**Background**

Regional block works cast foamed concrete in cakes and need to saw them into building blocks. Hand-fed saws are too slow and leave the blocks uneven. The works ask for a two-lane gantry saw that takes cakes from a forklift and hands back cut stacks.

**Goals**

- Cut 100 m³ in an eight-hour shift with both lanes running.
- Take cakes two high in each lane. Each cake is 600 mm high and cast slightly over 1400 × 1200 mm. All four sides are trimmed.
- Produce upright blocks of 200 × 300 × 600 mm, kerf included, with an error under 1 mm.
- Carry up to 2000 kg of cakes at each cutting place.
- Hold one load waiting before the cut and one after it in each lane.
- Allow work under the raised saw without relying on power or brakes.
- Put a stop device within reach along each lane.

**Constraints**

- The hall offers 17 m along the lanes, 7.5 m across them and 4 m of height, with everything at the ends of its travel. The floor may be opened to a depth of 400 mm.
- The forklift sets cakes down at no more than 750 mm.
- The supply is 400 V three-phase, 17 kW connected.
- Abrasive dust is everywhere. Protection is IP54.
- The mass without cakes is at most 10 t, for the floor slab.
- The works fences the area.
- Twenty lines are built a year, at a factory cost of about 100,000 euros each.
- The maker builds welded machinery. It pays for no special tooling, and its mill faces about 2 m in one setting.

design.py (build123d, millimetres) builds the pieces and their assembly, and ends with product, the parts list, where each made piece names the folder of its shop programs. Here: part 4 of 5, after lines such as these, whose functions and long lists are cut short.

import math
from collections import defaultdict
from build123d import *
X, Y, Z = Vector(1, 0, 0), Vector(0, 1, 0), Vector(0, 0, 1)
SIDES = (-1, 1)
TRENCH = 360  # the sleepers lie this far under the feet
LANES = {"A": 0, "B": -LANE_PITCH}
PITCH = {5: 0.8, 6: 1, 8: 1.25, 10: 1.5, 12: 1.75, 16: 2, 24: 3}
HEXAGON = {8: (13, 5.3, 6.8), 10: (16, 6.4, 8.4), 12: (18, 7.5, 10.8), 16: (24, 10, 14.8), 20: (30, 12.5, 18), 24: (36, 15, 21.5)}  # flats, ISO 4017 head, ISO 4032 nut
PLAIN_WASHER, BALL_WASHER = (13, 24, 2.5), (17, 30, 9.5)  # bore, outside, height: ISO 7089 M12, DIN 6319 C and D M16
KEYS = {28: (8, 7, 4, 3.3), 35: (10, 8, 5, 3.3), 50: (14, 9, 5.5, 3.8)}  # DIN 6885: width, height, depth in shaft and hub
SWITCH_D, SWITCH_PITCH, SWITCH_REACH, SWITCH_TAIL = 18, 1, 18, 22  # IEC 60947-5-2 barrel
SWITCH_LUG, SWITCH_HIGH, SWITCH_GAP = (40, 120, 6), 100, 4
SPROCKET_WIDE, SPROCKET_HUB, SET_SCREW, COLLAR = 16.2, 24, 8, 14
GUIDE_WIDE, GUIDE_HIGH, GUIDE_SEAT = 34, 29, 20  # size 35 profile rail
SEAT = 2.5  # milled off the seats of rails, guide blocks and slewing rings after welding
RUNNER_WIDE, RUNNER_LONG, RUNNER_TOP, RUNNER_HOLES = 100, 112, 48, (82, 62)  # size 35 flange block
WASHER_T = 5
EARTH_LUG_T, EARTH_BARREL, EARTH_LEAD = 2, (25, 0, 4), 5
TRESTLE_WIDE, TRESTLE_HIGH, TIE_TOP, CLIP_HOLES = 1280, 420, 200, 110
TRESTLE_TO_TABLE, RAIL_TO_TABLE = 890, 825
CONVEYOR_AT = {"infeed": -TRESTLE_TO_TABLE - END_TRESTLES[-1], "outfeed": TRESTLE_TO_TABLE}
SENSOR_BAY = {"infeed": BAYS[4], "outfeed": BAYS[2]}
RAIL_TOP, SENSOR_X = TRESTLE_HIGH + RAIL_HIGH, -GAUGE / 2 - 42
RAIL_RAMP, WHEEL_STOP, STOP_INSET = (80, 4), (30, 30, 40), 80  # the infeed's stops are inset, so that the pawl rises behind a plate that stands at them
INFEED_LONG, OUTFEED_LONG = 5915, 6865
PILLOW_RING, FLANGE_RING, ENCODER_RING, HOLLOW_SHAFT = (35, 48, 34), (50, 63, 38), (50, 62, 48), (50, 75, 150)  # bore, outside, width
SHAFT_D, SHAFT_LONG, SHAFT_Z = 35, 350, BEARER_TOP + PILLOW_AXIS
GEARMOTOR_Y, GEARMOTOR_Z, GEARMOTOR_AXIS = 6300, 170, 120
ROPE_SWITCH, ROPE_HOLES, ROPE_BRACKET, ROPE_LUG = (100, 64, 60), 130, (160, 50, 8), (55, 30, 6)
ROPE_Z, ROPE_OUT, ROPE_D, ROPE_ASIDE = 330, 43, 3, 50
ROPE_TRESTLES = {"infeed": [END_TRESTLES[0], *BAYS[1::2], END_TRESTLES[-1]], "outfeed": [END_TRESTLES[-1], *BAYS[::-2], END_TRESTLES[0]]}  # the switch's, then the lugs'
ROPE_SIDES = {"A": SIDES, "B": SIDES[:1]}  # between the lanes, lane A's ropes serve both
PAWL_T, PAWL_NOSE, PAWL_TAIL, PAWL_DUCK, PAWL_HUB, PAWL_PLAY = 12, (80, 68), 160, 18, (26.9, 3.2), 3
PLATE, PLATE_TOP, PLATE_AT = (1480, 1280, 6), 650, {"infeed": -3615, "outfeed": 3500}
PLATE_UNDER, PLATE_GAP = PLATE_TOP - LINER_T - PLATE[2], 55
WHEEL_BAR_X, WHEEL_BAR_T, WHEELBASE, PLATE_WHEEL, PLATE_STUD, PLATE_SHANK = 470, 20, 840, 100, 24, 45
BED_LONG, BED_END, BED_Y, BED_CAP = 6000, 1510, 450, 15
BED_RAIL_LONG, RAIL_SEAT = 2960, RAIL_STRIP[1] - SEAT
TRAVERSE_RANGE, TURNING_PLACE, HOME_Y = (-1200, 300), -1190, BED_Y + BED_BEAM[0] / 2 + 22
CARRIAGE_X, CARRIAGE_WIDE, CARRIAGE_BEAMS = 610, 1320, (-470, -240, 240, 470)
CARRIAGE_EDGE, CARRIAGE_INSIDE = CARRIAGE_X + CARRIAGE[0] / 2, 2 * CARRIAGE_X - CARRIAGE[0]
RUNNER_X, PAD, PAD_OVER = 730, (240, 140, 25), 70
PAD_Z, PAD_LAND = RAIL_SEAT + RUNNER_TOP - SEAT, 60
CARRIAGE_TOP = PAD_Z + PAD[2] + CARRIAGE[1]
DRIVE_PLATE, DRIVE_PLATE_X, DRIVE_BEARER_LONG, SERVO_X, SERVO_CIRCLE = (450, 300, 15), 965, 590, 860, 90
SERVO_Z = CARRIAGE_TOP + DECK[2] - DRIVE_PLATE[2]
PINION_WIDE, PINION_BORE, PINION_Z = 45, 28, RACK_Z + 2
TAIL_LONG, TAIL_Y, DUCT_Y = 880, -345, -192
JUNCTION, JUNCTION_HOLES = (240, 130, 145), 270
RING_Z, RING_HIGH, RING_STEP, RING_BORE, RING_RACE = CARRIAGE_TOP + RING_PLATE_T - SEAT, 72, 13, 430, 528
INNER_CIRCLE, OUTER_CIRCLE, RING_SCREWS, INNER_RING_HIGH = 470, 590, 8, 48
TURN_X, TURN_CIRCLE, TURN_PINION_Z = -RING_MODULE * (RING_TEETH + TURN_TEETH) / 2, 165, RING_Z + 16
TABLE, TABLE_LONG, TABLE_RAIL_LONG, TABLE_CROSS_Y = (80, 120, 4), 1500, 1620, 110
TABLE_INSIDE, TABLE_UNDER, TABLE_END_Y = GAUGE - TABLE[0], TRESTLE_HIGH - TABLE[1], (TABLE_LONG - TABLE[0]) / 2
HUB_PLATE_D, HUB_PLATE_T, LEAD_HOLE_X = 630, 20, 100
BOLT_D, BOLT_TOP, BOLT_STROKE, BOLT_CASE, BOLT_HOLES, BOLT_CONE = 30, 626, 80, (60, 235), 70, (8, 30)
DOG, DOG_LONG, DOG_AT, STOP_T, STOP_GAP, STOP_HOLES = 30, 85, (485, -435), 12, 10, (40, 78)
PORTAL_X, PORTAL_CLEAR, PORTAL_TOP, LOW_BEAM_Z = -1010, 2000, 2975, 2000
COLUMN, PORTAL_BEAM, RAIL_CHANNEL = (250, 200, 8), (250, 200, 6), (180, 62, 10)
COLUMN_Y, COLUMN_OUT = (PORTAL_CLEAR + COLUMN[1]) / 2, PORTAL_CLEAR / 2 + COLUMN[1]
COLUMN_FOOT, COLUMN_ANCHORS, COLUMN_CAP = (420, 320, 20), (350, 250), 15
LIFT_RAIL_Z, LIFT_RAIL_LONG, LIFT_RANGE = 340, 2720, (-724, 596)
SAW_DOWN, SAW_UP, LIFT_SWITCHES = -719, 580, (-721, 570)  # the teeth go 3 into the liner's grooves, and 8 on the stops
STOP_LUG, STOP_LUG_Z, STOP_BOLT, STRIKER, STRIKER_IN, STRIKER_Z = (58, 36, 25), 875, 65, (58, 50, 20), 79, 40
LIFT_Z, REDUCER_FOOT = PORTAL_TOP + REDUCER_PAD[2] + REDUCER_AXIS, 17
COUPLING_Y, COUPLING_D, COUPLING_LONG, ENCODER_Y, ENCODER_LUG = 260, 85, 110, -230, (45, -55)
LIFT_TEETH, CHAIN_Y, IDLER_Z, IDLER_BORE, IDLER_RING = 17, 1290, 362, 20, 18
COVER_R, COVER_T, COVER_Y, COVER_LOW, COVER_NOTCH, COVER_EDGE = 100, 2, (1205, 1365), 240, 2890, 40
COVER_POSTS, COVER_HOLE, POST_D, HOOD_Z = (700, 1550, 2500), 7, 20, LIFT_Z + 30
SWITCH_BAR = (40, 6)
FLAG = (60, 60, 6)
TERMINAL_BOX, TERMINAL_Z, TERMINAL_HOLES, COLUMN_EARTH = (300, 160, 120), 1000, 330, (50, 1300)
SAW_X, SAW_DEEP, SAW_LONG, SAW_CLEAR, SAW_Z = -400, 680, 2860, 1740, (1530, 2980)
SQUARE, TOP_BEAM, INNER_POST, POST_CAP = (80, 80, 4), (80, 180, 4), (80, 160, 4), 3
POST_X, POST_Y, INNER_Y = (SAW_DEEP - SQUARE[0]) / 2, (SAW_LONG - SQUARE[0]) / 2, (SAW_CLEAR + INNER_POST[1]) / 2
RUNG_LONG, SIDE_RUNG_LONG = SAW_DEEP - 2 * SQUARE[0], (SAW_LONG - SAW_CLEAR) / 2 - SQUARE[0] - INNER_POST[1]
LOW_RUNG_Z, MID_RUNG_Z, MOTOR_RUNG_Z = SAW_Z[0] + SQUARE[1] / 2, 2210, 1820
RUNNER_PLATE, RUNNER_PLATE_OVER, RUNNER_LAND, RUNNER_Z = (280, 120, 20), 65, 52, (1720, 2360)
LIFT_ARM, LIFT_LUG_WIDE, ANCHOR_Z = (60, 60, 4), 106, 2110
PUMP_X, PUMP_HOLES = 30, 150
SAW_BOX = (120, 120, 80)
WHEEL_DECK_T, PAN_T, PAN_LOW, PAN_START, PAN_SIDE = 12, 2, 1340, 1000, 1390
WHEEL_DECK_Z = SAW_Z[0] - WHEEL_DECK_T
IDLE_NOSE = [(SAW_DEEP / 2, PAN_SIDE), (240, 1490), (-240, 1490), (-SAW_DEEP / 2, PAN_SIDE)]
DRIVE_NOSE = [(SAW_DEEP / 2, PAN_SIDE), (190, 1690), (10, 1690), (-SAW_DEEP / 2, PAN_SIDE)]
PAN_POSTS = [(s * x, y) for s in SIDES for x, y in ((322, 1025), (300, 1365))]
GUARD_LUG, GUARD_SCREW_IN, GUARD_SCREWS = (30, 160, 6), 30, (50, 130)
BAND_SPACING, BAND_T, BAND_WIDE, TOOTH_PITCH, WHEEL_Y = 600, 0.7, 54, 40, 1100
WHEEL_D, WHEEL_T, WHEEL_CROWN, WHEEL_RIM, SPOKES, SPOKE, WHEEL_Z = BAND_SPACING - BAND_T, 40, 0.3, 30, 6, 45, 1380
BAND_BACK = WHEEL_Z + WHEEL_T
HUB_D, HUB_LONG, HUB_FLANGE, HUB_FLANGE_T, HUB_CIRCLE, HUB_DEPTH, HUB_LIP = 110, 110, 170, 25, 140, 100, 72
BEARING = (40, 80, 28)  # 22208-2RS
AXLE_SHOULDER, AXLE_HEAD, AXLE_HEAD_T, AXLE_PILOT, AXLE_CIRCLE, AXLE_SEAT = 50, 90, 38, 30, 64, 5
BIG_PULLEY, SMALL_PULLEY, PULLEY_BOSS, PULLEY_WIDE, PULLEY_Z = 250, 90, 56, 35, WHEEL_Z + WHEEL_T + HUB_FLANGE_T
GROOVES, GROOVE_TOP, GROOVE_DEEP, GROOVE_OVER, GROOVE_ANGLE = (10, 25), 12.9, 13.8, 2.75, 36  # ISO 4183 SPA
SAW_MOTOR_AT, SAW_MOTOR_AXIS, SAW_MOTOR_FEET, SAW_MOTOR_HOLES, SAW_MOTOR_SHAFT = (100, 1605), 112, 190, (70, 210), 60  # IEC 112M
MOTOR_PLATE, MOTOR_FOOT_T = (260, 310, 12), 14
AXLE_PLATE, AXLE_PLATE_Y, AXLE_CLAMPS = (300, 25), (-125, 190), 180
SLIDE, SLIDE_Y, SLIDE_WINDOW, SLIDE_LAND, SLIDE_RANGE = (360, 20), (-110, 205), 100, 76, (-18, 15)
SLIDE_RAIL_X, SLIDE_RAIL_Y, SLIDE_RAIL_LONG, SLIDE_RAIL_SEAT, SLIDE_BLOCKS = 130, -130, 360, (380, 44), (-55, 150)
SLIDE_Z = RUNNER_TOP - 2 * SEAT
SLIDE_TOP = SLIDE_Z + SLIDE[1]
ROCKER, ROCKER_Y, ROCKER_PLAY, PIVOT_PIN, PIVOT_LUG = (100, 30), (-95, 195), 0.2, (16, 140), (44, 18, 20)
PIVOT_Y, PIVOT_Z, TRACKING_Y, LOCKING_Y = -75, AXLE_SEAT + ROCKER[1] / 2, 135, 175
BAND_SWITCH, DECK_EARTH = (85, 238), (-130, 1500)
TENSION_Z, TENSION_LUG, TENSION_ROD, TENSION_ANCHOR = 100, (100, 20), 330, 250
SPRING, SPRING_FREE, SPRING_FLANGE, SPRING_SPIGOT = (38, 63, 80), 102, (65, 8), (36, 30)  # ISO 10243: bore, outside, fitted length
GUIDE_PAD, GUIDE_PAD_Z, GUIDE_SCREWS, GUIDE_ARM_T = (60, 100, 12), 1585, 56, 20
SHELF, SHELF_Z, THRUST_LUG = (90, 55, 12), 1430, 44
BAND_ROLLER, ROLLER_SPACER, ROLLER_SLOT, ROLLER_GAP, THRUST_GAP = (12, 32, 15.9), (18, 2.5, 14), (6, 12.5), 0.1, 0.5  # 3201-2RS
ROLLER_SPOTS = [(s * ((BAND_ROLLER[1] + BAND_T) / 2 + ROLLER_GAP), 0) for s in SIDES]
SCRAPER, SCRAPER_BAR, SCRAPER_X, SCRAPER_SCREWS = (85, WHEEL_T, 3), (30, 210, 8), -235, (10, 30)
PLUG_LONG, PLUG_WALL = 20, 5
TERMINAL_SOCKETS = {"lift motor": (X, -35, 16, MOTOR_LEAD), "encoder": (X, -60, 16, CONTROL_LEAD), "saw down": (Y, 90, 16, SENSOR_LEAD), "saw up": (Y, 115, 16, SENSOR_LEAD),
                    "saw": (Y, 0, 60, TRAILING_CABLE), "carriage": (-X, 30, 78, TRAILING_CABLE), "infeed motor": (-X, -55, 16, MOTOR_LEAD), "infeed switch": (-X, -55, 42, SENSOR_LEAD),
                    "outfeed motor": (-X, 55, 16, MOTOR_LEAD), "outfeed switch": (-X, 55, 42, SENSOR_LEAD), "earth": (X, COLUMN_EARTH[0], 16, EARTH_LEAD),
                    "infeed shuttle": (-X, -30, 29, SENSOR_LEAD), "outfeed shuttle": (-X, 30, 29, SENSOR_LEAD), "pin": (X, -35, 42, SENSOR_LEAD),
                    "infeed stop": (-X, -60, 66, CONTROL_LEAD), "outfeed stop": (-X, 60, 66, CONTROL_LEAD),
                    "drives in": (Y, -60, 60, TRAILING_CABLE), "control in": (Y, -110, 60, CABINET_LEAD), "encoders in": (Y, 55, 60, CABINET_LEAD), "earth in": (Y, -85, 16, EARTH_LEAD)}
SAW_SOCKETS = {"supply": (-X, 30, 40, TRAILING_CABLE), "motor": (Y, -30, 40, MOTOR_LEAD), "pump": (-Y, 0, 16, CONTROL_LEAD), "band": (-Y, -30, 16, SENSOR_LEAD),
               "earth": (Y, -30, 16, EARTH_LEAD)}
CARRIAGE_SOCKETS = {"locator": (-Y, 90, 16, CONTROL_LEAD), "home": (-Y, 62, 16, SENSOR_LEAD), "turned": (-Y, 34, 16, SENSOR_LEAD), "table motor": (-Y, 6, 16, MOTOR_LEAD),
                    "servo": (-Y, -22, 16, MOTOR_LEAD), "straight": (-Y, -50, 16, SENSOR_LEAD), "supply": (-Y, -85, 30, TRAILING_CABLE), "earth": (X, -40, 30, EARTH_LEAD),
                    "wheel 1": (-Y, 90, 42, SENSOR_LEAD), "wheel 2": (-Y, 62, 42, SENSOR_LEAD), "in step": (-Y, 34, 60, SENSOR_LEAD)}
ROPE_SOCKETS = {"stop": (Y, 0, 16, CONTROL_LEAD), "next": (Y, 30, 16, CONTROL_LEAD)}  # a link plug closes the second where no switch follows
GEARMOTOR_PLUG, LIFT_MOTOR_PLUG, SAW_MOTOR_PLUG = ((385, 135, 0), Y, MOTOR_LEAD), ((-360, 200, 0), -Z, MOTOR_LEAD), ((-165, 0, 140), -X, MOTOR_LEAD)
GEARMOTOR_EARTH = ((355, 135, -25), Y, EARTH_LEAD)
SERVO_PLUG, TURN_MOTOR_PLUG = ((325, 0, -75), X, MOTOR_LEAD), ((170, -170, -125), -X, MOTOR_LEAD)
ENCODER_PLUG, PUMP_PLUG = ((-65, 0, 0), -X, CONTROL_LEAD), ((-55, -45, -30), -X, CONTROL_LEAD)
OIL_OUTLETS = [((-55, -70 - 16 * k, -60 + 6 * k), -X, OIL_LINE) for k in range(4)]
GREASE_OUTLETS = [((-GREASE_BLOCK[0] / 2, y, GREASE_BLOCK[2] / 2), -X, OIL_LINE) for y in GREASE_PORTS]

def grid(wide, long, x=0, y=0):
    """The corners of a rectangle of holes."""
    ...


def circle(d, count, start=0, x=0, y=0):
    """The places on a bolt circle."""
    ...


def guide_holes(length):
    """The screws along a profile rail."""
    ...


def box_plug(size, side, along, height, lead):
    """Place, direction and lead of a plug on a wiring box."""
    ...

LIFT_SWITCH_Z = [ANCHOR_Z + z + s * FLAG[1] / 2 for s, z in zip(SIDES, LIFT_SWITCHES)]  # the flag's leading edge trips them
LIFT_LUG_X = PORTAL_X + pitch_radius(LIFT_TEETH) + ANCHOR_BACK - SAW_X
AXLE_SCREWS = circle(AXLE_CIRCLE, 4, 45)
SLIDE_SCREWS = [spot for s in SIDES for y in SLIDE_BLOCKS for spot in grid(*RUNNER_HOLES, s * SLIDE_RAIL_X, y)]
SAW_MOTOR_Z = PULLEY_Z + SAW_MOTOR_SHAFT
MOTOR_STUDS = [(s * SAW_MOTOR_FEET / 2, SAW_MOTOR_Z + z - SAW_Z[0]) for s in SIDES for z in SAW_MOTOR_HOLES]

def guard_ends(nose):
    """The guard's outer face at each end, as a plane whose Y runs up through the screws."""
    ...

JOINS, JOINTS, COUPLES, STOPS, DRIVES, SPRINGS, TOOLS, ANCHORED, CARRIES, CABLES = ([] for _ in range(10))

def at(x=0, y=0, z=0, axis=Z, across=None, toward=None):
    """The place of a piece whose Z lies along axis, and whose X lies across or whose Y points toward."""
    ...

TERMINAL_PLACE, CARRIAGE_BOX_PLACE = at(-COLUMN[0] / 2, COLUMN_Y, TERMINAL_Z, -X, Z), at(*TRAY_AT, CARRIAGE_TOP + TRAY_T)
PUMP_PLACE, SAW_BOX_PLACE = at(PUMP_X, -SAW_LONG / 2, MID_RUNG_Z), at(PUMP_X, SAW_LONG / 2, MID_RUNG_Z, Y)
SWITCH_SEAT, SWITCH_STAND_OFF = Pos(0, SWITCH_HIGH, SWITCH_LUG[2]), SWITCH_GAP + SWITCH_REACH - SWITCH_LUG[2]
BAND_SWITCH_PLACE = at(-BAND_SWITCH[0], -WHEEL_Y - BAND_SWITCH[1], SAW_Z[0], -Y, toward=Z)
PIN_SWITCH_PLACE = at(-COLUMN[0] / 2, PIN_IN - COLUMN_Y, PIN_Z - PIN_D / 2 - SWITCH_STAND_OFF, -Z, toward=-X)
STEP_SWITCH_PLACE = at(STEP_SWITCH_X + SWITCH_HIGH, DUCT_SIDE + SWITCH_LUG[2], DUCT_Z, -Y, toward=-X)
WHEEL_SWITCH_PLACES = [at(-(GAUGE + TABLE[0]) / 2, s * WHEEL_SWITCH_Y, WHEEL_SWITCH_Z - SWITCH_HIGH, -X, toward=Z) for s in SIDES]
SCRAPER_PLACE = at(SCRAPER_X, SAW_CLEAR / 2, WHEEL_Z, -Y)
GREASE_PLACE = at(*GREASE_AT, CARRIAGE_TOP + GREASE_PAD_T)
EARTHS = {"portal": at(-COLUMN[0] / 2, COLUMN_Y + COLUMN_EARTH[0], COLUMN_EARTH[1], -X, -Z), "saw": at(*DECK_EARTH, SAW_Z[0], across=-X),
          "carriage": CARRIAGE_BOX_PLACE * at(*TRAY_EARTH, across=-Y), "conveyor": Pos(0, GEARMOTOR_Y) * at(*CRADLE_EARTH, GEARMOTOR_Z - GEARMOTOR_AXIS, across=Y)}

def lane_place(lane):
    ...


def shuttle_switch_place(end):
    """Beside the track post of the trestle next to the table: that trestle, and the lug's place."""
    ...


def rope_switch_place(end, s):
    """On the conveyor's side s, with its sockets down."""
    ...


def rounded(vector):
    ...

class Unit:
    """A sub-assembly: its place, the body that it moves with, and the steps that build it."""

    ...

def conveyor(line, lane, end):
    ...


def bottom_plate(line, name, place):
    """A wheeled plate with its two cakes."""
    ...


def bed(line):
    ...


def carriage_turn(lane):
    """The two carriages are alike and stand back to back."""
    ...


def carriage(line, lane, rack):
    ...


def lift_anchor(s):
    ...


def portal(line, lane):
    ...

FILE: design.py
def chain_covers(line, lane):
    """They go on last, when the saw is bolted to the chains."""
    unit = Unit(f"portal {lane}", lane_place(lane) * Pos(PORTAL_X, 0))
    unit.steps = line.steps
    for s in SIDES:
        cover = unit.part(f"cover {s + 2}")
        inner, skin, outer = s * COVER_Y[0], s * (COVER_Y[1] - COVER_T), s * COVER_Y[1]
        sheet = cover.put("Cover face", at(0, max(skin, outer), HOOD_Z, -Y))
        cover.weld("Cover hood", at(0, max(inner, skin), HOOD_Z, -Y), sheet, -s * Y)
        bar_x = COVER_EDGE + SWITCH_BAR[0] / 2
        cover.weld("Switch bar", at(bar_x, outer - s * SWITCH_BAR[1] / 2, COVER_LOW), sheet, s * Y)
        if s > 0:
            cover.put("Proximity switch", [at(bar_x, outer, z, Y) for z in LIFT_SWITCH_Z], Y)
        unit.take(cover, s * Y)
        unit.put("Button screw M6x10", [at(0, outer, z, s * Y) for z in COVER_POSTS], s * Y)


def saw_frame(saw):
    """The weldment: two box legs under a ladder."""
    frame = saw.part("frame")
    low, top = SAW_Z
    beams, corner, inner, sides = {}, {}, {}, {}
    for a in SIDES:
        x, side = a * POST_X, frame.part(f"side {a + 2}")
        beams[a] = side.put("Top beam", at(x, SQUARE[0] / 2 - POST_Y, top - TOP_BEAM[1] / 2, Y, toward=Z))
        under = side.weld("Under beam", at(x, -SAW_CLEAR / 2, top - TOP_BEAM[1] - SQUARE[1] / 2, Y, toward=Z), beams[a], -Z)
        for s in SIDES:
            inner[a, s] = side.weld("Inner post", at(x, s * INNER_Y, low, toward=s * Y), [beams[a], under], X)
            rungs = side.weld("Side rung", [at(x, s * (INNER_Y + INNER_POST[1] / 2), z, s * Y, -X) for z in (LOW_RUNG_Z, MID_RUNG_Z)], inner[a, s], X)
            corner[a, s] = side.weld("Corner post", at(x, s * POST_Y, low, toward=X), [beams[a], rungs], X)
            side.weld("Post cap", at(x, s * POST_Y, top - POST_CAP), corner[a, s])
            sides[a, s] = rungs
        if a < 0:
            frame.take(side)
            spots = [("Top rung", 0, top - TOP_BEAM[1] / 2, beams, None)]
            for s in SIDES:
                spots += [("Top rung", s * POST_Y, top - TOP_BEAM[1] / 2, corner, s), ("Rung", s * (SAW_CLEAR + SQUARE[0]) / 2, top - SQUARE[1] / 2, beams, None),
                          ("Tapped rung", s * POST_Y, MID_RUNG_Z, corner, s), ("Rung", s * POST_Y, LOW_RUNG_Z, corner, s)]
                spots += [("Rung", s * (SAW_CLEAR + SQUARE[0]) / 2, z, inner, s) for z in (LOW_RUNG_Z, MID_RUNG_Z)]
            spots.append(("Rung", POST_Y, MOTOR_RUNG_Z, corner, 1))
            across = {(y, z): frame.weld(piece, at(-RUNG_LONG / 2, y, z, X, toward=-Z if (y, z) == (POST_Y, MID_RUNG_Z) else Z), on[(a, s) if s else a], X, 100) for piece, y, z, on, s in spots}
        else:
            frame.take(side, X)
            JOINS.extend([across[y, z], on[(a, s) if s else a], "weld"] for _, y, z, on, s in spots)
    decks, strikers = {}, {}
    for s, piece in zip(SIDES, ("Idle deck", "Drive deck")):
        leg = at(toward=s * Y)
        rungs = [sides[a, s][0] for a in SIDES] + [across[s * y, LOW_RUNG_Z] for y in (POST_Y, (SAW_CLEAR + SQUARE[0]) / 2)]
        decks[s] = frame.weld(piece, leg * Pos(0, 0, WHEEL_DECK_Z), rungs, -Z)
        frame.weld("Pan post", [leg * at(x, y, WHEEL_DECK_Z, -Z) for x, y in PAN_POSTS], decks[s], -Z)
        frame.weld("Scraper bar", leg * SCRAPER_PLACE, [decks[s], rungs[-1]], -s * Y)
        plates = frame.weld("Runner plate", [at(-SAW_DEEP / 2, s * COLUMN_Y, z, -X, s * Y) for z in RUNNER_Z], inner[-1, s], -X)
        back = -SAW_DEEP / 2 - RUNNER_PLATE[2] - STRIKER[0] / 2
        strikers[s] = [frame.weld("Striker", at(back, s * (COLUMN_Y - STRIKER_IN), z + k * STRIKER_Z - STRIKER[2] / 2), on, -X) for k, z, on in zip(SIDES, RUNNER_Z, plates)]
        arm = frame.weld("Lift arm", at(-SAW_DEEP / 2, s * CHAIN_Y, MID_RUNG_Z, -X, toward=Z), sides[-1, s][1], -X)
        lug = frame.weld("Lift lug", at(LIFT_LUG_X, s * CHAIN_Y, ANCHOR_Z, X, toward=Z), arm, -X)
        if s > 0:
            frame.weld("Switch flag", at(LIFT_LUG_X - FLAG[0] / 2, CHAIN_Y + LIFT_LUG_WIDE / 2, ANCHOR_Z, -Y), lug, -X)
        for a in SIDES:
            frame.weld("Guide pad", at(a * POST_X, s * SAW_CLEAR / 2, GUIDE_PAD_Z, -s * Y, toward=Z), inner[a, s], -s * Y)
    frame.weld("Axle plate", at(0, WHEEL_Y, low), decks[1], Z, 150)
    frame.weld("Tension lug", at(0, TENSION_LUG[1] - WHEEL_Y - TENSION_ANCHOR, low + TENSION_Z, -Y), [decks[-1], across[-POST_Y, LOW_RUNG_Z]], Z, 150)
    frame.weld("Switch lug", BAND_SWITCH_PLACE, decks[-1], Z, 150)
    frame.weld("Motor plate", at(SAW_MOTOR_AT[0], SAW_LONG / 2, low, Y, toward=Z), [across[POST_Y, z] for z in (LOW_RUNG_Z, MOTOR_RUNG_Z)], Y)
    for s in SIDES:
        frame.rivet_nuts(at(PUMP_X, s * SAW_LONG / 2, MID_RUNG_Z, s * Y), [(k * PUMP_HOLES / 2, 0) for k in SIDES], across[s * POST_Y, MID_RUNG_Z])
    saw.take(frame)
    saw.screws("Proximity switch", BAND_SWITCH_PLACE * SWITCH_SEAT, travel=200)
    saw.earth(EARTHS["saw"])
    return strikers


def tension_slide(leg, body):
    """The idle wheel's slide runs on two profile rails; the rocker hangs under it."""
    for s in SIDES:
        rail = at(s * SLIDE_RAIL_X, SLIDE_RAIL_Y, -SEAT)
        runners = [leg.copy("Guide block", rail * Pos(0, y - SLIDE_RAIL_Y), body) for y in SLIDE_BLOCKS]
        leg.step([leg.copy("Slide rail", rail), runners], Z, 150)
        holes = [(0, y) for y in guide_holes(SLIDE_RAIL_LONG)]
        leg.screws("Screw M8x30", rail * Pos(0, 0, GUIDE_SEAT), holes[2:3])
        for runner, aside, covered in zip(runners, (90, -90), (holes[:2], holes[3:])):
            leg.screws("Screw M8x30", rail * Pos(0, 0, GUIDE_SEAT), covered)
            leg.steps[-1]["aside"] = {runner: leg.way(Y * aside)}
    slide = leg.part("slide", body=body)
    top = slide.put("Tension slide", at(0, 0, SLIDE_Z))
    slide.weld("Slide lug", at(0, SPRING[2], TENSION_Z, Y), top)
    slide.weld("Switch flag", at(BAND_SWITCH[0], SLIDE_Y[1], SLIDE_TOP + FLAG[1] / 2, -Y), top)
    slide.weld("Pivot lug", [at(s * (ROCKER[0] / 2 + ROCKER_PLAY), PIVOT_Y, PIVOT_Z, s * X, toward=Z) for s in SIDES], top, -Z)
    slide.put("Rocker", at(0, ROCKER_Y[0], PIVOT_Z, Y, toward=Z), -Z)
    slide.put("Pivot pin", at(-PIVOT_PIN[1] / 2, PIVOT_Y, PIVOT_Z, X), X)
    slide.screws("Set screw", at(0, PIVOT_Y, PIVOT_Z - PIVOT_PIN[0] / 2 - SET_SCREW, -Z))
    # Tracking: the band's pull hangs the rocker's tail on a bolt with a spherical washer, 0.55 degrees a turn; a second bolt pushes against it and locks it.
    slide.screws("Spherical washer", at(0, TRACKING_Y, SLIDE_TOP))
    slide.screws("Bolt M16x65", at(0, TRACKING_Y, SLIDE_TOP + BALL_WASHER[2]))
    slide.screws("Nut M12", at(0, LOCKING_Y, SLIDE_TOP))
    slide.screws("Bolt M12x40", at(0, LOCKING_Y, AXLE_SEAT + ROCKER[1] + 40))
    leg.take(slide, Z, 150)
    leg.screws("Screw M10x35", at(0, 0, SLIDE_TOP), SLIDE_SCREWS, body=body)


def band_wheel(saw, name, y, fixed, driven):
    """A wheel on its hub, which turns on two sealed spherical roller bearings on a dead axle."""
    unit = saw.part(name, Pos(0, y, WHEEL_Z), name)
    hub = unit.put("Wheel hub", at())
    for z in (HUB_DEPTH - BEARING[2] / 2, BEARING[2] / 2):
        outer, _ = unit.step([unit.copy("Bearing outer ring", at(0, 0, z)), unit.copy("Bearing inner ring", at(0, 0, z), fixed)], -Z)
        JOINS.append([outer, hub, "press"])  # a light fit, drawn at its nominal size; the cap clamps the rings
        if z > BEARING[2]:
            unit.put("Outer spacer", at(0, 0, BEARING[2]), -Z)
            unit.put("Inner spacer", at(0, 0, BEARING[2]), -Z, body=fixed)
    wheel = unit.put("Band wheel", at(), -Z)
    unit.put("Bearing cap", at(0, 0, -WASHER_T), -Z)
    unit.screws("Screw M10x65", at(0, 0, -WASHER_T, -Z), circle(HUB_CIRCLE, 4))
    pulley = driven and unit.put("Wheel pulley", at(0, 0, PULLEY_Z - WHEEL_Z))
    if driven:
        unit.screws("Screw M10x50", at(0, 0, PULLEY_Z + PULLEY_WIDE - WHEEL_Z), circle(HUB_CIRCLE, 4, 45))
    unit.put("Wheel axle", at(), body=fixed)
    unit.end_screw(at(axis=-Z), fixed)
    saw.take(unit, -Z)
    screw, grip = ("Screw M12x35", AXLE_PLATE[1]) if driven else ("Screw M12x45", AXLE_SEAT + ROCKER[1])
    saw.screws(screw, at(0, y, SAW_Z[0] + grip), AXLE_SCREWS, body=fixed)
    Unit(name, saw.place, fixed).joint(name, "hinge", (0, y, WHEEL_Z), Z)
    return wheel, pulley


def saw(line, lane, stops):
    lift, band, idle, tension, motor = f"lift {lane}", f"band {lane}", f"idle wheel {lane}", f"tensioner {lane}", f"saw motor {lane}"
    unit = Unit(f"saw {lane}", lane_place(lane) * Pos(SAW_X, 0), lift)
    strikers = saw_frame(unit)
    STOPS.extend({"joint": lift, "at": z, "between": [striker, stop]} for s in SIDES for z, striker, stop in zip(LIFT_RANGE, strikers[s], stops[s]))
    leg = unit.part("idle leg", at(0, -WHEEL_Y, SAW_Z[0], toward=-Y))
    leg.steps = unit.steps
    tension_slide(leg, tension)
    idle_wheel, _ = band_wheel(unit, idle, -WHEEL_Y, tension, False)
    drive_wheel, big_pulley = band_wheel(unit, band, WHEEL_Y, lift, True)

    # A die spring on the tension rod pushes the slide outwards: 22 mm x 438 N/mm = 9.6 kN, or 156 MPa at the band's gullets.
    # The two nuts lock each other; to change the band they are run back, and the slide is pushed to its inner end.
    nuts = f"tension nuts {lane}"
    seat = at(0, 0, TENSION_Z, Y)
    leg.put("Nut M16", at(0, TENSION_ANCHOR - TENSION_LUG[1], TENSION_Z, -Y), Z, 150)
    spring = leg.put("Die spring", seat, Z, 150, nuts)
    leg.put("Spring seat", seat, -Y, 100, nuts)
    leg.screws("Stud M16x330", seat * Pos(0, 0, TENSION_ANCHOR), travel=TENSION_ROD + 100)
    for k in range(2):
        leg.screws("Nut M16", at(0, -SPRING_FLANGE[1] - k * HEXAGON[16][2], TENSION_Z, -Y), travel=100, body=nuts)
    slack = 360 * (SPRING_FREE - SPRING[2] + SLIDE_RANGE[1]) / PITCH[16]
    off = 360 * (TENSION_ROD - TENSION_ANCHOR - SPRING_FLANGE[1] + 1) / PITCH[16]
    leg.joint(nuts, "screw", (0, -SPRING_FLANGE[1], TENSION_Z), -Y, (0, off), pitch=PITCH[16], comes_out=True)
    leg.joint(tension, "slide", (0, 0, 0), -Y, SLIDE_RANGE, after={nuts: slack})
    SPRINGS.append({"copy": spring, "from": [tension, leg.point(0, SPRING[2], TENSION_Z)], "to": [nuts, leg.point(0, 0, TENSION_Z)]})

    # The motor stands on four studs, whose nuts tension the belts.
    face = at(SAW_MOTOR_AT[0], SAW_LONG / 2, SAW_Z[0], Y, toward=Z)
    feet = SAW_MOTOR_AT[1] - SAW_MOTOR_AXIS - SAW_LONG / 2
    unit.screws("Stud M10x100", face * Pos(0, 0, 100), MOTOR_STUDS)
    unit.screws("Nut M10", face * Pos(0, 0, feet - HEXAGON[10][2]), MOTOR_STUDS)
    place = at(*SAW_MOTOR_AT, SAW_MOTOR_Z)
    by = unit.step([unit.copy("Saw motor", place), unit.copy("Saw motor shaft", place, motor)], Y)
    unit.screws("Nut M10", face * Pos(0, 0, feet + MOTOR_FOOT_T), MOTOR_STUDS, 300)
    unit.key(PINION_BORE, place, -SAW_MOTOR_SHAFT / 2, body=motor)
    small_pulley = unit.put("Motor pulley", at(*SAW_MOTOR_AT, PULLEY_Z), -Z, body=motor)
    unit.end_screw(at(*SAW_MOTOR_AT, PULLEY_Z, -Z), motor)
    towards = Vector(SAW_MOTOR_AT[0], SAW_MOTOR_AT[1] - WHEEL_Y).normalized()
    belts = [unit.thread("V-belt", at(0, WHEEL_Y, PULLEY_Z + z, across=towards)) for z in GROOVES]
    unit.joint(motor, "hinge", (*SAW_MOTOR_AT, PULLEY_Z), Z)

    for number, (a, s) in enumerate(grid(2, 2), 1):
        face = at(a * POST_X, s * (SAW_CLEAR / 2 - GUIDE_PAD[2]), GUIDE_PAD_Z, -s * Y, toward=Z)
        guide = unit.part(f"guide {number}", face)
        under, outwards = at(0, SHELF_Z - GUIDE_PAD_Z, -SHELF[1] / 2, -Y), a * s * X
        shelf = guide.weld("Guide shelf", under * Pos(0, 0, -SHELF[2]), guide.put("Guide arm", at()), -Z)
        # A third bearing stands over the band's back and takes the feed thrust.
        out = BAND_ROLLER[2] / 2 + ROLLER_SPACER[2] + PLAIN_WASHER[2]
        thrust = at(outwards.X * out, BAND_BACK + THRUST_GAP + BAND_ROLLER[1] / 2 - GUIDE_PAD_Z, -SHELF[1] - THRUST_LUG / 2, -outwards, toward=Y)
        guide.weld("Thrust lug", thrust * Pos(0, 0, -SHELF[2]), shelf, -Z)
        for place in [under * Pos(spot) for spot in ROLLER_SPOTS] + [thrust]:
            guide.band_roller(place)
        unit.take(guide, -s * Y, 200)
        unit.screws("Screw M10x30", face * Pos(0, 0, GUIDE_ARM_T), [(0, k * GUIDE_SCREWS / 2) for k in SIDES])
    blade = unit.put("Band", at(0, -WHEEL_Y, BAND_BACK - BAND_WIDE, across=Y), -Z)
    for s in SIDES:
        scraper = at(toward=s * Y) * SCRAPER_PLACE * Pos(0, 0, SCRAPER_BAR[2])
        unit.put("Scraper", scraper, -Z)
        unit.screws("Button screw M6x10", scraper * Pos(0, 0, SCRAPER[2]), [(0, z) for z in SCRAPER_SCREWS])

    # Each wheel guard is a pan that drops off after four screws, for a change of band.
    for s, kind, nose in zip(SIDES, ("Idle", "Drive"), (IDLE_NOSE, DRIVE_NOSE)):
        pan = unit.part(f"{kind.lower()} pan", at(0, 0, PAN_LOW, toward=s * Y))
        floor = pan.put(f"{kind} pan", at(0, 0, -PAN_T))
        pan.weld("Side guard", [at(x, axis=X, toward=Z) for x in (-SAW_DEEP / 2, SAW_DEEP / 2 - PAN_T)], floor)
        ends = [plane.location for plane in guard_ends(nose)]
        pan.weld("Guard lug", [end * Pos(0, 0, -PAN_T - GUARD_LUG[2]) for end in ends], floor)
        pan.put(f"{kind} guard", at())
        for end in ends:
            pan.screws("Button screw M6x10", end, [(0, z) for z in GUARD_SCREWS])
        unit.take(pan, -Z)
        unit.screws("Button screw M6x10", at(0, 0, PAN_LOW - PAN_T, -Z, toward=s * Y), PAN_POSTS)
    unit.step([unit.copy("Oil pump", PUMP_PLACE), unit.copy("Oil tank", PUMP_PLACE)], -Y)
    unit.screws("Button screw M6x20", PUMP_PLACE * at(0, -6, 0, -Y), [(s * PUMP_HOLES / 2, 0) for s in SIDES], 200)
    unit.put("Saw box", SAW_BOX_PLACE, Y)
    unit.screws("Button screw M6x20", SAW_BOX_PLACE * Pos(0, 0, 6), [(s * PUMP_HOLES / 2, 0) for s in SIDES], 200)

    COUPLES.extend([{"follows": idle, "drive": band, "between": [idle_wheel, drive_wheel], "belt": blade},
                    {"follows": motor, "drive": band, "between": [small_pulley, big_pulley], "belt": belts[0]}])
    # 26.5 N m x 250/90 x 0.95; 1440 rpm gives 518 rpm and 16 m/s.
    # The motor's spring-applied brake gives 32 x 250/90 x 0.95 = 84 N m, and stops wheels and rotor, 4 kg m2, in 3 s without power.
    DRIVES.append({"joint": band, "by": by, "rated": 70, "peak": 150, "speed": 3100, "brake": True})
    TOOLS.append({"on": blade, "at": unit.point(BAND_SPACING / 2, 0, BAND_BACK - BAND_WIDE), "payload_kg": 0})
    line.take(unit, path=[Z * 500, X * 2500])
    for s in SIDES:
        for z in RUNNER_Z:
            line.screws("Screw M10x35", unit.place * at(-SAW_DEEP / 2, s * COLUMN_Y, z, X), grid(*RUNNER_HOLES), body=lift)
        line.anchor_screws(lane_place(lane) * Pos(PORTAL_X, 0) * lift_anchor(s), lift)


# ======== Cables and oil lines
# Leads are clipped to the steel every 300 and lie in trunking on the floor; clips and trunking are left off
# Each trailing cable runs in a drag chain whose bend travels half the stroke; it is drawn bare, with its bend at rest

TRENCH_SIDE, TRAILING_Y, FLOOR_RUN, LOOP_Z = 820, 740, (-740, 8), 550
EARTH_GREEN, OIL_WHITE = "#5aa02c plastic", "white plastic"


def mouth(place, point, way, lead):
    """Where a lead leaves its plug, and its diameter."""
    return (place * Pos(Vector(point) + way * PLUG_LONG)).position, lead


class Lead:
    """A cable that is laid from corner to corner, with bends of four diameters' radius."""

    def __init__(self, place, body, start, d, finish="black rubber"):
        self.place, self.d, self.finish, self.route = place, d, finish, [(body, start)]

    def to(self, x=None, y=None, z=None, body=None):
        """The next corner; what is left out stays as it was."""
        last_body, last = self.route[-1]
        self.route.append((body or last_body, Vector(*(old if new is None else new for new, old in zip((x, y, z), last)))))
        return self

    def end(self, *point, **words):
        route, through = self.to(*point, **words).route, []
        for k, ((first, a), (second, b)) in enumerate(zip(route, route[1:])):
            a, b = ((self.place * Pos(spot)).position for spot in (a, b))
            way, bends = (b - a).normalized(), (k > 0, k < len(route) - 2)
            back = min(4 * self.d, (b - a).length / max(sum(bends), 1) - 1)
            through += [[first, rounded(a + way * back * bends[0]), rounded(way)], [second, rounded(b - way * back * bends[1]), rounded(way)]]
        CABLES.append({"d": self.d, "finish": self.finish, "through": through})


def barrel(lug):
    return (lug * Pos(*EARTH_BARREL)).position


def switch_tail(lug):
    return (lug * SWITCH_SEAT * Pos(0, 0, SWITCH_TAIL)).position


def from_terminals(lane, socket, **words):
    return Lead(lane_place(lane), "ground", *mouth(Pos(PORTAL_X, 0) * TERMINAL_PLACE, *box_plug(TERMINAL_BOX, *TERMINAL_SOCKETS[socket])), **words)


def portal_cables(lane):
    """From the terminal box up the back of the far column, and along the floor to both conveyors."""
    beam = PORTAL_TOP - PORTAL_BEAM[1] / 2
    (x, y, z), _ = mouth(Pos(PORTAL_X, 0, LIFT_Z), *LIFT_MOTOR_PLUG)
    from_terminals(lane, "lift motor").to(z=beam).to(y=y).to(x).end(z=z)
    (x, y, z), _ = mouth(Pos(PORTAL_X, ENCODER_Y, LIFT_Z), *ENCODER_PLUG)
    from_terminals(lane, "encoder").to(z=beam - 20).to(y=y).to(z=z).end(x)
    x, face = PORTAL_X + COVER_EDGE + SWITCH_BAR[0] / 2, COVER_Y[1]
    for socket, rise, z in zip(("saw down", "saw up"), (30, 40), LIFT_SWITCH_Z):
        from_terminals(lane, socket).to(y=face + 6).to(PORTAL_X - rise).to(z=z).to(y=face + 56).to(x).end(y=face + SWITCH_TAIL)
    (x, y, z), back = switch_tail(Pos(PORTAL_X, 0) * PIN_SWITCH_PLACE), PORTAL_X - COLUMN[0] / 2 - 6
    from_terminals(lane, "pin").to(z=LOW_BEAM_Z - 200).to(back, z=LOW_BEAM_Z).to(y=-COLUMN_Y).to(z=z - 50).to(x, y).end(z=z)
    x, _, z = barrel(Pos(PORTAL_X, 0) * EARTHS["portal"])
    from_terminals(lane, "earth", finish=EARTH_GREEN).to(z=z - 70).to(x, z=z - 30).end(z=z)

    def along_floor(end, kind, x):
        lead = from_terminals(lane, f"{end} {kind}").to(z=2 * COLUMN_FOOT[2])
        if end == "outfeed":
            return lead.to(y=COLUMN_OUT - x / 4).to(x, COLUMN_OUT - x / 2, FLOOR_RUN[1])
        return lead.to(y=TRENCH_SIDE).to(z=15 - TRENCH).to(y=x - 60).to(x).to(z=FLOOR_RUN[1])

    for end, origin in CONVEYOR_AT.items():
        (x, y, z), _ = mouth(Pos(0, origin + GEARMOTOR_Y, GEARMOTOR_Z), *GEARMOTOR_PLUG)
        along_floor(end, "motor", FLOOR_RUN[0]).to(y=y + 55).to(x).to(z=z).end(y=y)
        along_floor(end, "switch", FLOOR_RUN[0] - 20).to(y=origin + SENSOR_BAY[end]).to(-TRESTLE_WIDE / 2 - 10, z=60).to(z=TRESTLE_HIGH + SWITCH_HIGH).end(SENSOR_X - 6 - SWITCH_TAIL)
        x, y, z = switch_tail(Pos(0, origin) * shuttle_switch_place(end)[1])
        along_floor(end, "shuttle", FLOOR_RUN[0] + 30).to(y=y).to(-TRESTLE_WIDE / 2 - 10, z=60).to(z=z - 40).to(x).end(z=z)
        last = origin + ROPE_TRESTLES[end][-1]
        for s in ROPE_SIDES[lane]:
            station = Pos(0, origin) * rope_switch_place(end, s)
            (x, y, z), _ = mouth(station, *box_plug(ROPE_SWITCH, *ROPE_SOCKETS["stop"]))
            if s < 0:
                along_floor(end, "stop", FLOOR_RUN[0] + 15).to(y=y).to(x, z=60).end(z=z)
                onward = mouth(station, *box_plug(ROPE_SWITCH, *ROPE_SOCKETS["next"]))
            else:  # the outer switch is looped in through the inner one, under the conveyor
                Lead(lane_place(lane), "ground", *onward).to(z=FLOOR_RUN[1]).to(x).to(y=y, z=60).end(z=z)
            # The stop rope runs from the switch through its lugs, and is clamped behind the last.
            x, way = s * (TRESTLE_WIDE / 2 + ROPE_OUT), math.copysign(1, last - y)
            Lead(lane_place(lane), "ground", Vector(x, y + way * (ROPE_SWITCH[0] / 2 - 2), ROPE_Z), ROPE_D, "red plastic").end(y=last + way * ROPE_LUG[2] / 2)
        x, y, z = barrel(EARTHS["conveyor"])
        Lead(lane_place(lane) * Pos(0, origin), "ground", *mouth(Pos(0, GEARMOTOR_Y, GEARMOTOR_Z), *GEARMOTOR_EARTH), EARTH_GREEN).to(y=y + 50).to(x, z=z).end(y=y)


def saw_cables(lane):
    """A trailing cable hangs in a loop from the terminal box to the saw box; the leads follow the back of the frame."""
    place, body = lane_place(lane) * Pos(SAW_X, 0), f"lift {lane}"
    back, top = -SAW_DEEP / 2 - 6, SAW_Z[1] - TOP_BEAM[1] / 2
    sockets = {name: mouth(SAW_BOX_PLACE, *box_plug(SAW_BOX, *socket)) for name, socket in SAW_SOCKETS.items()}
    (x, y, z), _ = sockets["supply"]
    from_terminals(lane, "saw").to(y=y).to(z=LOOP_Z).to(SAW_X + back - 60).to(z=z, body=body).end(SAW_X + x)
    (x, y, z), _ = mouth(Pos(*SAW_MOTOR_AT, SAW_MOTOR_Z), *SAW_MOTOR_PLUG)
    Lead(place, body, *sockets["motor"]).to(z=MID_RUNG_Z - 200).to(x - 55, y).to(z=z).end(x)

    def over_the_top(socket, aside):
        return Lead(place, body, *sockets[socket]).to(z=MID_RUNG_Z + 110 + aside).to(back - 10).to(back, POST_Y - aside).to(z=top + aside).to(y=-POST_Y - aside)

    (x, y, z), _ = mouth(PUMP_PLACE, *PUMP_PLUG)
    over_the_top("pump", 20).to(z=z).to(y=y).end(x)
    x, y, z = switch_tail(BAND_SWITCH_PLACE)
    over_the_top("band", 0).to(z=z).to(y=-SAW_LONG / 2 - 10).to(x).end(y=y)
    x, y, z = barrel(EARTHS["saw"])
    Lead(place, body, *sockets["earth"], EARTH_GREEN).to(z=MID_RUNG_Z - 130).to(x - 60).to(z=z + 100).to(y=y, z=z).end(x)
    nipples = [(s, z + k * RUNNER_LONG / 2) for s in SIDES for k, z in zip((1, -1), RUNNER_Z)]
    for k, (outlet, (s, nipple)) in enumerate(zip(OIL_OUTLETS, nipples)):
        start, d = mouth(PUMP_PLACE, *outlet)
        oil, rise = Lead(place, body, start, d, OIL_WHITE).to(back - 8), COLUMN_OUT + 8 * k
        if s > 0:
            oil.to(y=-rise).to(z=top - 20 * k).to(y=rise).to(z=start.Z)
        oil.to(back - 22, s * COLUMN_Y).end(z=nipple)


def carriage_cables(lane):
    """A trailing cable rolls along the trench to the carriage's box; the leads run from there over the tail arm."""
    turn, body = carriage_turn(lane), f"traverse {lane}"
    top, under, inside, outside = CARRIAGE_TOP + 8, PAD_Z + 8, 70 - CARRIAGE_INSIDE / 2, -CARRIAGE_EDGE - 20
    sockets = {name: mouth(CARRIAGE_BOX_PLACE, *box_plug(JUNCTION, *socket)) for name, socket in CARRIAGE_SOCKETS.items()}

    def lead(socket, y):
        return Lead(lane_place(lane) * turn, body, *sockets[socket]).to(y=y, z=top)

    lead("locator", -230).to(outside - 20).to(y=140).to(z=under).to(LEAD_HOLE_X).to(y=0).to(z=TABLE_UNDER + 60, body=f"table {lane}").end(BOLT_CASE[0] / 2)
    for k, (s, lug) in enumerate(zip(SIDES, WHEEL_SWITCH_PLACES), 1):
        x, y, z = switch_tail(lug)
        wheel = Lead(lane_place(lane) * turn, body, *sockets[f"wheel {k}"]).to(y=-224 - 12 * k).to(outside - 300, z=top).to(outside - 20 - 12 * k).to(y=140 - 12 * k).to(z=under)
        wheel.to(LEAD_HOLE_X + 12 * s).to(y=0).to(z=TABLE_UNDER + 40, body=f"table {lane}").to(y=s * 58).to(15 - TABLE_INSIDE / 2).to(z=TABLE_UNDER - 8)
        wheel.to(x + 20).to(z=TABLE_UNDER + 60).to(y=y - s * 60).to(x - 40, y).to(z=z).end(x)
    x, y, z = switch_tail(STEP_SWITCH_PLACE)
    Lead(lane_place(lane) * turn, body, *sockets["in step"]).to(y=-236).to(x).to(z=z).end(y=y)
    y = HOME_Y + 6 + SWITCH_TAIL
    lead("home", -242).to(outside).to(y=y + 50).to(z=PAD_Z + PAD[2] - SWITCH_HIGH).to(-CARRIAGE_X).end(y=y)
    (x, y), z, tail = DOG_AT, CARRIAGE_TOP + STOP_HOLES[1], DOG / 2 + STOP_GAP + STOP_T + SWITCH_TAIL
    lead("turned", -254).to(inside - 50).to(y=x).to(-y - tail - 60).to(z=z).end(-y - tail)
    lead("straight", TAIL_Y).to(x - 100).to(y=y - tail - 50).to(x, z=z).end(y=y - tail)
    (x, y, z), _ = mouth(Pos(TURN_X, 0, CARRIAGE_TOP), *TURN_MOTOR_PLUG)
    lead("table motor", TAIL_Y + 40).to(inside).to(z=z).to(y=y).end(x)
    (x, y, z), _ = mouth(Pos(SERVO_X, 0, SERVO_Z), *SERVO_PLUG)
    lead("servo", TAIL_Y + 20).to(inside).to(z=under).to(x + 55).to(y=y, z=z).end(x)
    x, y, z = barrel(EARTHS["carriage"])
    Lead(lane_place(lane) * turn, body, *sockets["earth"], EARTH_GREEN).to(x).to(y=y - 50).to(y=y - 20, z=z).end(y=y)
    # Grease lines run under the beams to the four guide blocks and to the slewing ring's bore.
    lines = [Lead(lane_place(lane) * turn, body, *mouth(GREASE_PLACE, *outlet), OIL_WHITE).to(510 - 10 * k).to(z=under + 10) for k, outlet in enumerate(GREASE_OUTLETS)]
    for line, (a, s) in zip(lines, grid(2, 2)[::-1]):
        line.to(y=s * BED_Y).to(a * (CARRIAGE_INSIDE / 2 - 10), z=RAIL_SEAT + 38).end(a * (RUNNER_X - RUNNER_LONG / 2))
    (x, y), = circle(RING_BORE, 1, -45)
    lines[-1].to(y=-90).to(90).to(z=RING_Z + 32).end(x, y)

    (x, y, z), _ = mouth(turn * CARRIAGE_BOX_PLACE, *box_plug(JUNCTION, *CARRIAGE_SOCKETS["supply"]))
    beam, arm, _ = (turn * Pos(-CARRIAGE_X, TAIL_Y - 30)).position
    loop = from_terminals(lane, "carriage").to(z=60).to(y=TRENCH_SIDE - 30).to(z=60 - TRENCH).to(beam + 620, TRAILING_Y).to(z=-40)
    loop.to(beam, body=body).to(z=z).to(y=arm).to(x).end(y=y)


def plate_range(end):
    """From the wheel stops onto the table."""
    s, rail = (-1, INFEED_LONG - STOP_INSET) if end == "infeed" else (1, OUTFEED_LONG)
    _, high, long = WHEEL_STOP
    outer = RAIL_TO_TABLE + rail - long - math.sqrt(high * (PLATE_WHEEL - high)) - WHEELBASE / 2
    return sorted(round(y - PLATE_AT[end], 1) for y in (s * outer, 0))


TABLE_PLATE_RANGE = [y - s * (PLATE[1] + PLATE_GAP) for s, y in zip(SIDES, PLATE_AT.values())]  # up to the plates that wait


def plates(line, lane):
    middle = f"table plate {lane}"
    free = {f"lift {lane}": SAW_UP, f"locator {lane}": -BOLT_STROKE}
    for end in PLATE_AT:
        free |= {f"{end} {lane}": -100, f"{end} {lane} pawl": PAWL_DUCK}
    bottom_plate(line, middle, lane_place(lane))
    Unit(middle, lane_place(lane), f"table {lane}").joint(middle, "slide", (0, 0, RAIL_TOP), Y, TABLE_PLATE_RANGE, lifts_off=True, after=free)
    for (end, y), away in zip(PLATE_AT.items(), TABLE_PLATE_RANGE[::-1]):
        name, place = f"{end} plate {lane}", lane_place(lane) * Pos(0, y)
        bottom_plate(line, name, place)
        Unit(name, place).joint(name, "slide", (0, 0, RAIL_TOP), Y, plate_range(end), lifts_off=True, after={**free, middle: away})


def whole_line():
    line = Unit("line", Pos())
    racks = bed(line)
    for lane in reversed(LANES):
        carriage(line, lane, racks[lane])
        for end in PLATE_AT:
            conveyor(line, lane, end)
        plates(line, lane)
        saw(line, lane, portal(line, lane))
        chain_covers(line, lane)
        for wire in (portal_cables, saw_cables, carriage_cables):
            wire(lane)
    return line.steps

# ======== Pieces: materials, finishes and what is bought

S235, S355, C45, IRON = "mild steel S235", "structural steel S355", "steel C45", "cast iron"
BRIGHT, BLACKENED, ZINC = "steel", "blackened steel", "zinc steel"
WHITE, GREY, TRACK_GREY, SLATE, DARK, BLACK, RAIL_BLACK = (f"#{c} paint" for c in ("f3e9f2", "9d9da8", "a39aa0", "77738a", "4a4240", "17171a", "35373c"))
TAUPE, ROSE, DUSK, PINK, SALMON, RED, MAROON, ORANGE = (f"#{c} paint" for c in ("94807f", "b29698", "a87470", "e8968f", "d97d68", "a8202a", "7d3d4a", "f2ad78"))
OLIVE, KHAKI, GREEN, MINT_GREEN, MINT, PALE_GREEN = (f"#{c} paint" for c in ("66663c", "c6c49c", "3c7a4c", "72b688", "86bfac", "d0fcc0"))
CYAN, PALE_BLUE, STEEL_BLUE, NAVY, LAVENDER, VIOLET = (f"#{c} paint" for c in ("10dce0", "cfeaf8", "6b93a6", "172c58", "c4c6ea", "857fa4"))

GUIDE = "linear guide size 35: profile rail with wiped flange blocks"
PILLOW, FLANGE = "pillow block bearing UCP207 with locking collar", "flange bearing ISO 3228, bore 50, holes 111 square for M16, with locking collar"
IDLER = "idler sprocket 16B-1, 17 teeth, with sealed ball bearing"
SLEWING_RING = "sealed slewing ring bearing 430 x 660 x 72, 108 teeth of module 6"
CONVEYOR_MOTOR = "cycloidal gear motor 43:1 with brake and absolute encoder, 400 V 750 W"
SERVO = "servo motor 400 V 750 W with absolute encoder, brake and right-angle planetary gearbox 50:1"
TURN_MOTOR = "worm gear motor size 75, 100:1, with brake and encoder, 400 V 550 W"
LIFT_MOTOR = "double worm gear motor size 63/110, 100:1, with spring-applied brake, 400 V 1500 W"
SAW_MOTOR = "three-phase motor IEC 112M B3, 4 poles, with spring-applied brake 32 N m, 400 V 4000 W"
LOCATOR = "self-locking electric locating cylinder with end switches, bolt 30, stroke 80, 1000 N, 24 V 40 W"
ENCODER = "hollow-shaft absolute encoder, bore 50, with clamping collar, 24 V 2 W"
TERMINALS = "terminal box IP65 with keyed sockets and emergency stop button, 400 V 32 A"
LUBRICATOR = "electric lubrication pump with 3 litre tank, 24 V 30 W"
ROPE_STOP = "rope-pull emergency stop switch IEC 60947-5-5 with button, two contacts, IP65, 24 V 2 A"
WHEEL_BEARING = "sealed spherical roller bearing 22208-2RS, 40 x 80 x 28"


def made(folder, finish, material=S235):
    return {"folder": folder, "material": material, "finish": finish}


def bought(name, finish, kilograms, material="steel", **more):
    return {"bought": name, "finish": finish, "material": material, "grams": round(1000 * kilograms), **more}


def tapped(d, places, z0, z1):
    return [{"male": False, "d": d, "pitch": PITCH[d], "from": [x, y, z0], "to": [x, y, z1]} for x, y in places]


def threaded(d, pitch, length, plain=0):
    return [{"male": True, "d": d, "pitch": pitch, "from": [0, 0, -plain], "to": [0, 0, -length]}]


def set_screw_hole(bore):
    z = (SPROCKET_WIDE + SPROCKET_HUB) / 2
    return [{"male": False, "d": 8, "pitch": PITCH[8], "from": [bore / 2 + 17, 0, z], "to": [bore / 2 + KEYS[bore][3], 0, z]}]


def collar_hole(size):
    bore, outside, wide = size
    z = (wide + COLLAR) / 2
    return [{"male": False, "d": 8, "pitch": PITCH[8], "from": [0, outside / 2, z], "to": [0, bore / 2, z]}]


SHAFT_END = tapped(10, [(0, 0)], PINION_WIDE - 1, PINION_WIDE - 25)

PIECES = {
    "Trestle leg": made("leg", GREY),
    "Station leg": made("leg", TAUPE),
    "Trestle top bar": made("top_bar", GREY),
    "Station top bar": made("top_bar", TAUPE),
    "Trestle tie bar": made("tie_bar", GREY),
    "Station tie bar": made("tie_bar", DARK),
    "Foot": made("foot", GREY),
    "Track": made("track", TRACK_GREY),
    "Track extension": made("track_extension", TRACK_GREY),
    "Track post": made("track_post", GREY),
    "Track stop": made("track_stop", TRACK_GREY),
    "Wheel stop": made("wheel_stop", RAIL_BLACK),
    "Track yoke": made("track_yoke", GREY),
    "Chain slide": made("chain_slide", GREY),
    "Hanger": made("hanger", TAUPE),
    "Jack sleeve": made("jack_sleeve", TAUPE),
    "Bearer": made("bearer", TAUPE),
    "Motor stay": made("motor_stay", DARK),
    "Motor cradle": made("motor_cradle", DARK),
    "Tail shaft": made("tail_shaft", BRIGHT, C45),
    "Head shaft": made("head_shaft", BRIGHT, C45),
    "Shuttle bar": made("shuttle_bar", SLATE),
    "Shuttle tie": made("shuttle_tie", SLATE),
    "Anchor tie": made("anchor_tie", SLATE),
    "Pawl": made("pawl", SLATE, S355),
    "Pawl hub": made("pawl_hub", SLATE),
    "Pawl pin": made("pawl_pin", BRIGHT, C45),
    "Rope bracket": made("rope_bracket", TAUPE),
    "Rope lug": made("rope_lug", GREY),
    "Plate skin": made("plate_skin", OLIVE),
    "Plate liner": made("plate_liner", OLIVE, "plywood"),
    "Plate end": made("plate_end", OLIVE),
    "Plate side": made("plate_side", OLIVE),
    "Wheel bar": made("wheel_bar", OLIVE),
    "Plate rib": made("plate_rib", OLIVE),
    "Brake block": made("brake_block", OLIVE),
    "Brake plug": made("brake_plug", "#7a4a2a plastic", "phenolic laminate"),
    "Sleeper": made("sleeper", ROSE),
    "Bed beam": made("bed_beam", ROSE),
    "Bed cap": made("bed_cap", ROSE),
    "Bed tie": made("bed_tie", ROSE),
    "Rail strip": made("rail_strip", DARK),
    "Middle strip": made("middle_strip", DARK),
    "Rack beam": made("rack_beam", ROSE),
    "Rack": made("rack", BRIGHT, C45),
    "End bracket": made("end_bracket", STEEL_BLUE),
    "Switch flag": made("switch_flag", ROSE),
    "Carriage cross beam": made("carriage_cross_beam", LAVENDER),
    "Carriage cap": made("carriage_cap", WHITE),
    "Carriage beam": made("carriage_beam", LAVENDER),
    "Runner pad": made("runner_pad", STEEL_BLUE),
    "Ring plate": made("ring_plate", LAVENDER),
    "Deck arm": made("deck_arm", GREY),
    "Drive bearer": made("drive_bearer", ROSE),
    "Drive plate": made("drive_plate", PALE_GREEN),
    "Deck": made("deck", PALE_GREEN),
    "Tail arm": made("tail_arm", LAVENDER),
    "Tail cap": made("tail_cap", LAVENDER),
    "Step flag": made("step_flag", PALE_BLUE),
    "Grease pad": made("grease_pad", LAVENDER),
    "Cable duct": made("cable_duct", PALE_BLUE),
    "Tray": made("tray", ROSE),
    "Traverse pinion": made("traverse_pinion", BLACKENED, C45),
    "Turn pinion": made("turn_pinion", BLACKENED, C45),
    "Hub plate": made("hub_plate", GREEN),
    "Table side": made("table_side", GREEN),
    "Table end": made("table_end", MINT_GREEN),
    "Table cross beam": made("table_cross_beam", GREEN),
    "Table sheet": made("table_sheet", PALE_GREEN),
    "Table dog": made("table_dog", GREEN),
    "Check rail": made("check_rail", OLIVE),
    "Check lug": made("check_lug", OLIVE),
    "Table stop": made("table_stop", LAVENDER),
    "Column": made("column", DUSK),
    "Pin column": made("pin_column", DUSK),
    "Column foot": made("column_foot", DUSK),
    "Column cap": made("column_cap", PINK),
    "Portal beam": made("portal_beam", PINK),
    "Low beam": made("portal_beam", DUSK),
    "Rail channel": made("rail_channel", RED),
    "Pin channel": made("pin_channel", RED),
    "Lift strip": made("lift_strip", RED),
    "Channel cap": made("channel_cap", WHITE),
    "Stop lug": made("stop_lug", RED),
    "Jack lug": made("stop_lug", DUSK),
    "Service pin": made("service_pin", BRIGHT, C45),
    "Pin boss": made("pin_boss", DUSK),
    "Reducer pad": made("reducer_pad", OLIVE),
    "Encoder stay": made("encoder_stay", DARK),
    "Cover post": made("cover_post", DUSK),
    "Bracket foot": made("bracket_foot", MINT),
    "Bracket upright": made("bracket_upright", MINT),
    "Gusset": made("gusset", MINT),
    "Long shaft": made("long_shaft", CYAN, C45),
    "Short shaft": made("short_shaft", LAVENDER, C45),
    "Coupling": made("coupling", MINT, C45),
    "Idler pad": made("idler_pad", DUSK),
    "Idler plate": made("idler_plate", DUSK),
    "Idler stud": made("idler_stud", DUSK, S355),
    "Cover face": made("cover_face", SALMON),
    "Cover hood": made("cover_hood", SALMON),
    "Switch bar": made("switch_bar", VIOLET),
    "Corner post": made("corner_post", WHITE),
    "Post cap": made("post_cap", WHITE),
    "Inner post": made("inner_post", WHITE),
    "Top beam": made("top_beam", WHITE),
    "Under beam": made("under_beam", WHITE),
    "Top rung": made("top_rung", WHITE),
    "Rung": made("rung", WHITE),
    "Tapped rung": made("tapped_rung", WHITE),
    "Side rung": made("side_rung", WHITE),
    "Runner plate": made("runner_plate", DARK),
    "Striker": made("striker", DARK),
    "Lift arm": made("lift_arm", DARK),
    "Lift lug": made("lift_lug", DARK),
    "Idle deck": made("idle_deck", DARK),
    "Drive deck": made("drive_deck", DARK),
    "Axle plate": made("axle_plate", WHITE),
    "Tension slide": made("tension_slide", WHITE),
    "Pivot lug": made("pivot_lug", WHITE),
    "Rocker": made("rocker", BLACKENED, C45),
    "Slide lug": made("slide_lug", WHITE),
    "Tension lug": made("tension_lug", WHITE),
    "Spring seat": made("spring_seat", ZINC),
    "Band wheel": made("band_wheel", BLACKENED, S355),
    "Wheel hub": made("wheel_hub", BLACKENED, C45),
    "Wheel axle": made("wheel_axle", BLACKENED, C45),
    "Inner spacer": made("inner_spacer", BRIGHT),
    "Outer spacer": made("outer_spacer", BRIGHT),
    "Bearing cap": made("bearing_cap", ZINC),
    "Wheel pulley": made("wheel_pulley", BLACKENED, IRON),
    "Motor pulley": made("motor_pulley", BLACKENED, IRON),
    "Motor plate": made("motor_plate", KHAKI),
    "Guide pad": made("guide_pad", WHITE),
    "Guide arm": made("guide_arm", ORANGE),
    "Guide shelf": made("guide_shelf", ORANGE),
    "Thrust lug": made("thrust_lug", ORANGE),
    "Roller spacer": made("roller_spacer", ZINC),
    "Scraper bar": made("scraper_bar", DARK),
    "Scraper": made("scraper", BLACKENED, C45),
    "Pan post": made("pan_post", DARK),
    "Idle pan": made("idle_pan", GREEN),
    "Drive pan": made("drive_pan", GREEN),
    "Idle guard": made("idle_guard", MINT_GREEN),
    "Drive guard": made("drive_guard", MINT_GREEN),
    "Guard lug": made("guard_lug", GREEN),
    "Side guard": made("side_guard", MAROON),
    "End washer": made("end_washer", ZINC),
    "Switch lug": made("switch_lug", GREY),
    "Block": bought("block of foamed concrete, 600 kg/m3", "#b0b4ee paint", 21, material="concrete", prop=True),
    "Infeed rail": bought(f"light rail GB/T 11264, 9 kg/m, Q235, {INFEED_LONG} long", RAIL_BLACK, 0.0089 * INFEED_LONG, material=S235),
    "Outfeed rail": bought(f"light rail GB/T 11264, 9 kg/m, Q235, {OUTFEED_LONG} long", RAIL_BLACK, 0.0089 * OUTFEED_LONG, material=S235),
    "Table rail": bought(f"light rail GB/T 11264, 9 kg/m, Q235, {TABLE_RAIL_LONG} long", OLIVE, 0.0089 * TABLE_RAIL_LONG, material=S235),
    "Bed rail": bought(GUIDE, BLACKENED, 18.6),
    "Lift rail": bought(GUIDE, BLACKENED, 17.1),
    "Slide rail": bought(GUIDE, BLACKENED, 2.26),
    "Guide block": bought(GUIDE, BRIGHT, 1.56, threads=tapped(10, grid(*RUNNER_HOLES), RUNNER_TOP, 30)),
    "Pillow block": bought(PILLOW, GREEN, 1.1),
    "Pillow insert": bought(PILLOW, BRIGHT, 0.3, threads=collar_hole(PILLOW_RING)),
    "Flange bearing": bought(FLANGE, GREEN, 1.8),
    "Flange insert": bought(FLANGE, BRIGHT, 0.46, threads=collar_hole(FLANGE_RING)),
    "Bearing outer ring": bought(WHEEL_BEARING, BRIGHT, 0.38),
    "Bearing inner ring": bought(WHEEL_BEARING, BRIGHT, 0.19),
    "Conveyor gearmotor": bought(CONVEYOR_MOTOR, "#2f74b8 paint", 36),
    "Gearmotor shaft": bought(CONVEYOR_MOTOR, BRIGHT, 0.9),
    "Servo gearmotor": bought(SERVO, BLACK, 14, threads=tapped(8, circle(SERVO_CIRCLE, 6), 0, -20)),
    "Servo output": bought(SERVO, BRIGHT, 0.7, threads=SHAFT_END),
    "Turn gearmotor": bought(TURN_MOTOR, NAVY, 24, threads=tapped(10, circle(TURN_CIRCLE, 4), 0, -15)),
    "Turn output": bought(TURN_MOTOR, BRIGHT, 0.85, threads=SHAFT_END),
    "Slewing inner ring": bought(SLEWING_RING, BLACKENED, 28),
    "Slewing gear ring": bought(SLEWING_RING, BLACKENED, 47, threads=tapped(16, circle(OUTER_CIRCLE, RING_SCREWS), RING_HIGH, RING_HIGH - 32)),
    "Locator": bought(LOCATOR, GREY, 2.8),
    "Locator bolt": bought(LOCATOR, BRIGHT, 0.95),
    "Lift reducer": bought(LIFT_MOTOR, NAVY, 33),
    "Lift motor": bought(LIFT_MOTOR, BLACK, 30),
    "Hollow shaft": bought(LIFT_MOTOR, BRIGHT, 3, threads=collar_hole(HOLLOW_SHAFT)),
    "Encoder": bought(ENCODER, BLACK, 0.7, threads=tapped(6, [ENCODER_LUG], 25, 10)),
    "Encoder ring": bought(ENCODER, BRIGHT, 0.3, threads=collar_hole(ENCODER_RING)),
    "Saw motor": bought(SAW_MOTOR, "#ecebd2 paint", 50),
    "Saw motor shaft": bought(SAW_MOTOR, BRIGHT, 0.7, threads=tapped(10, [(0, 0)], 1 - SAW_MOTOR_SHAFT, 25 - SAW_MOTOR_SHAFT)),
    "Conveyor sprocket": bought("sprocket 16B-1, 22 teeth, bore 35, keywayed", BLACKENED, 3.2, threads=set_screw_hole(SHAFT_D)),
    "Motor sprocket": bought("sprocket 16B-1, 13 teeth, bore 35, keywayed", BLACKENED, 1.3, threads=set_screw_hole(SHAFT_D)),
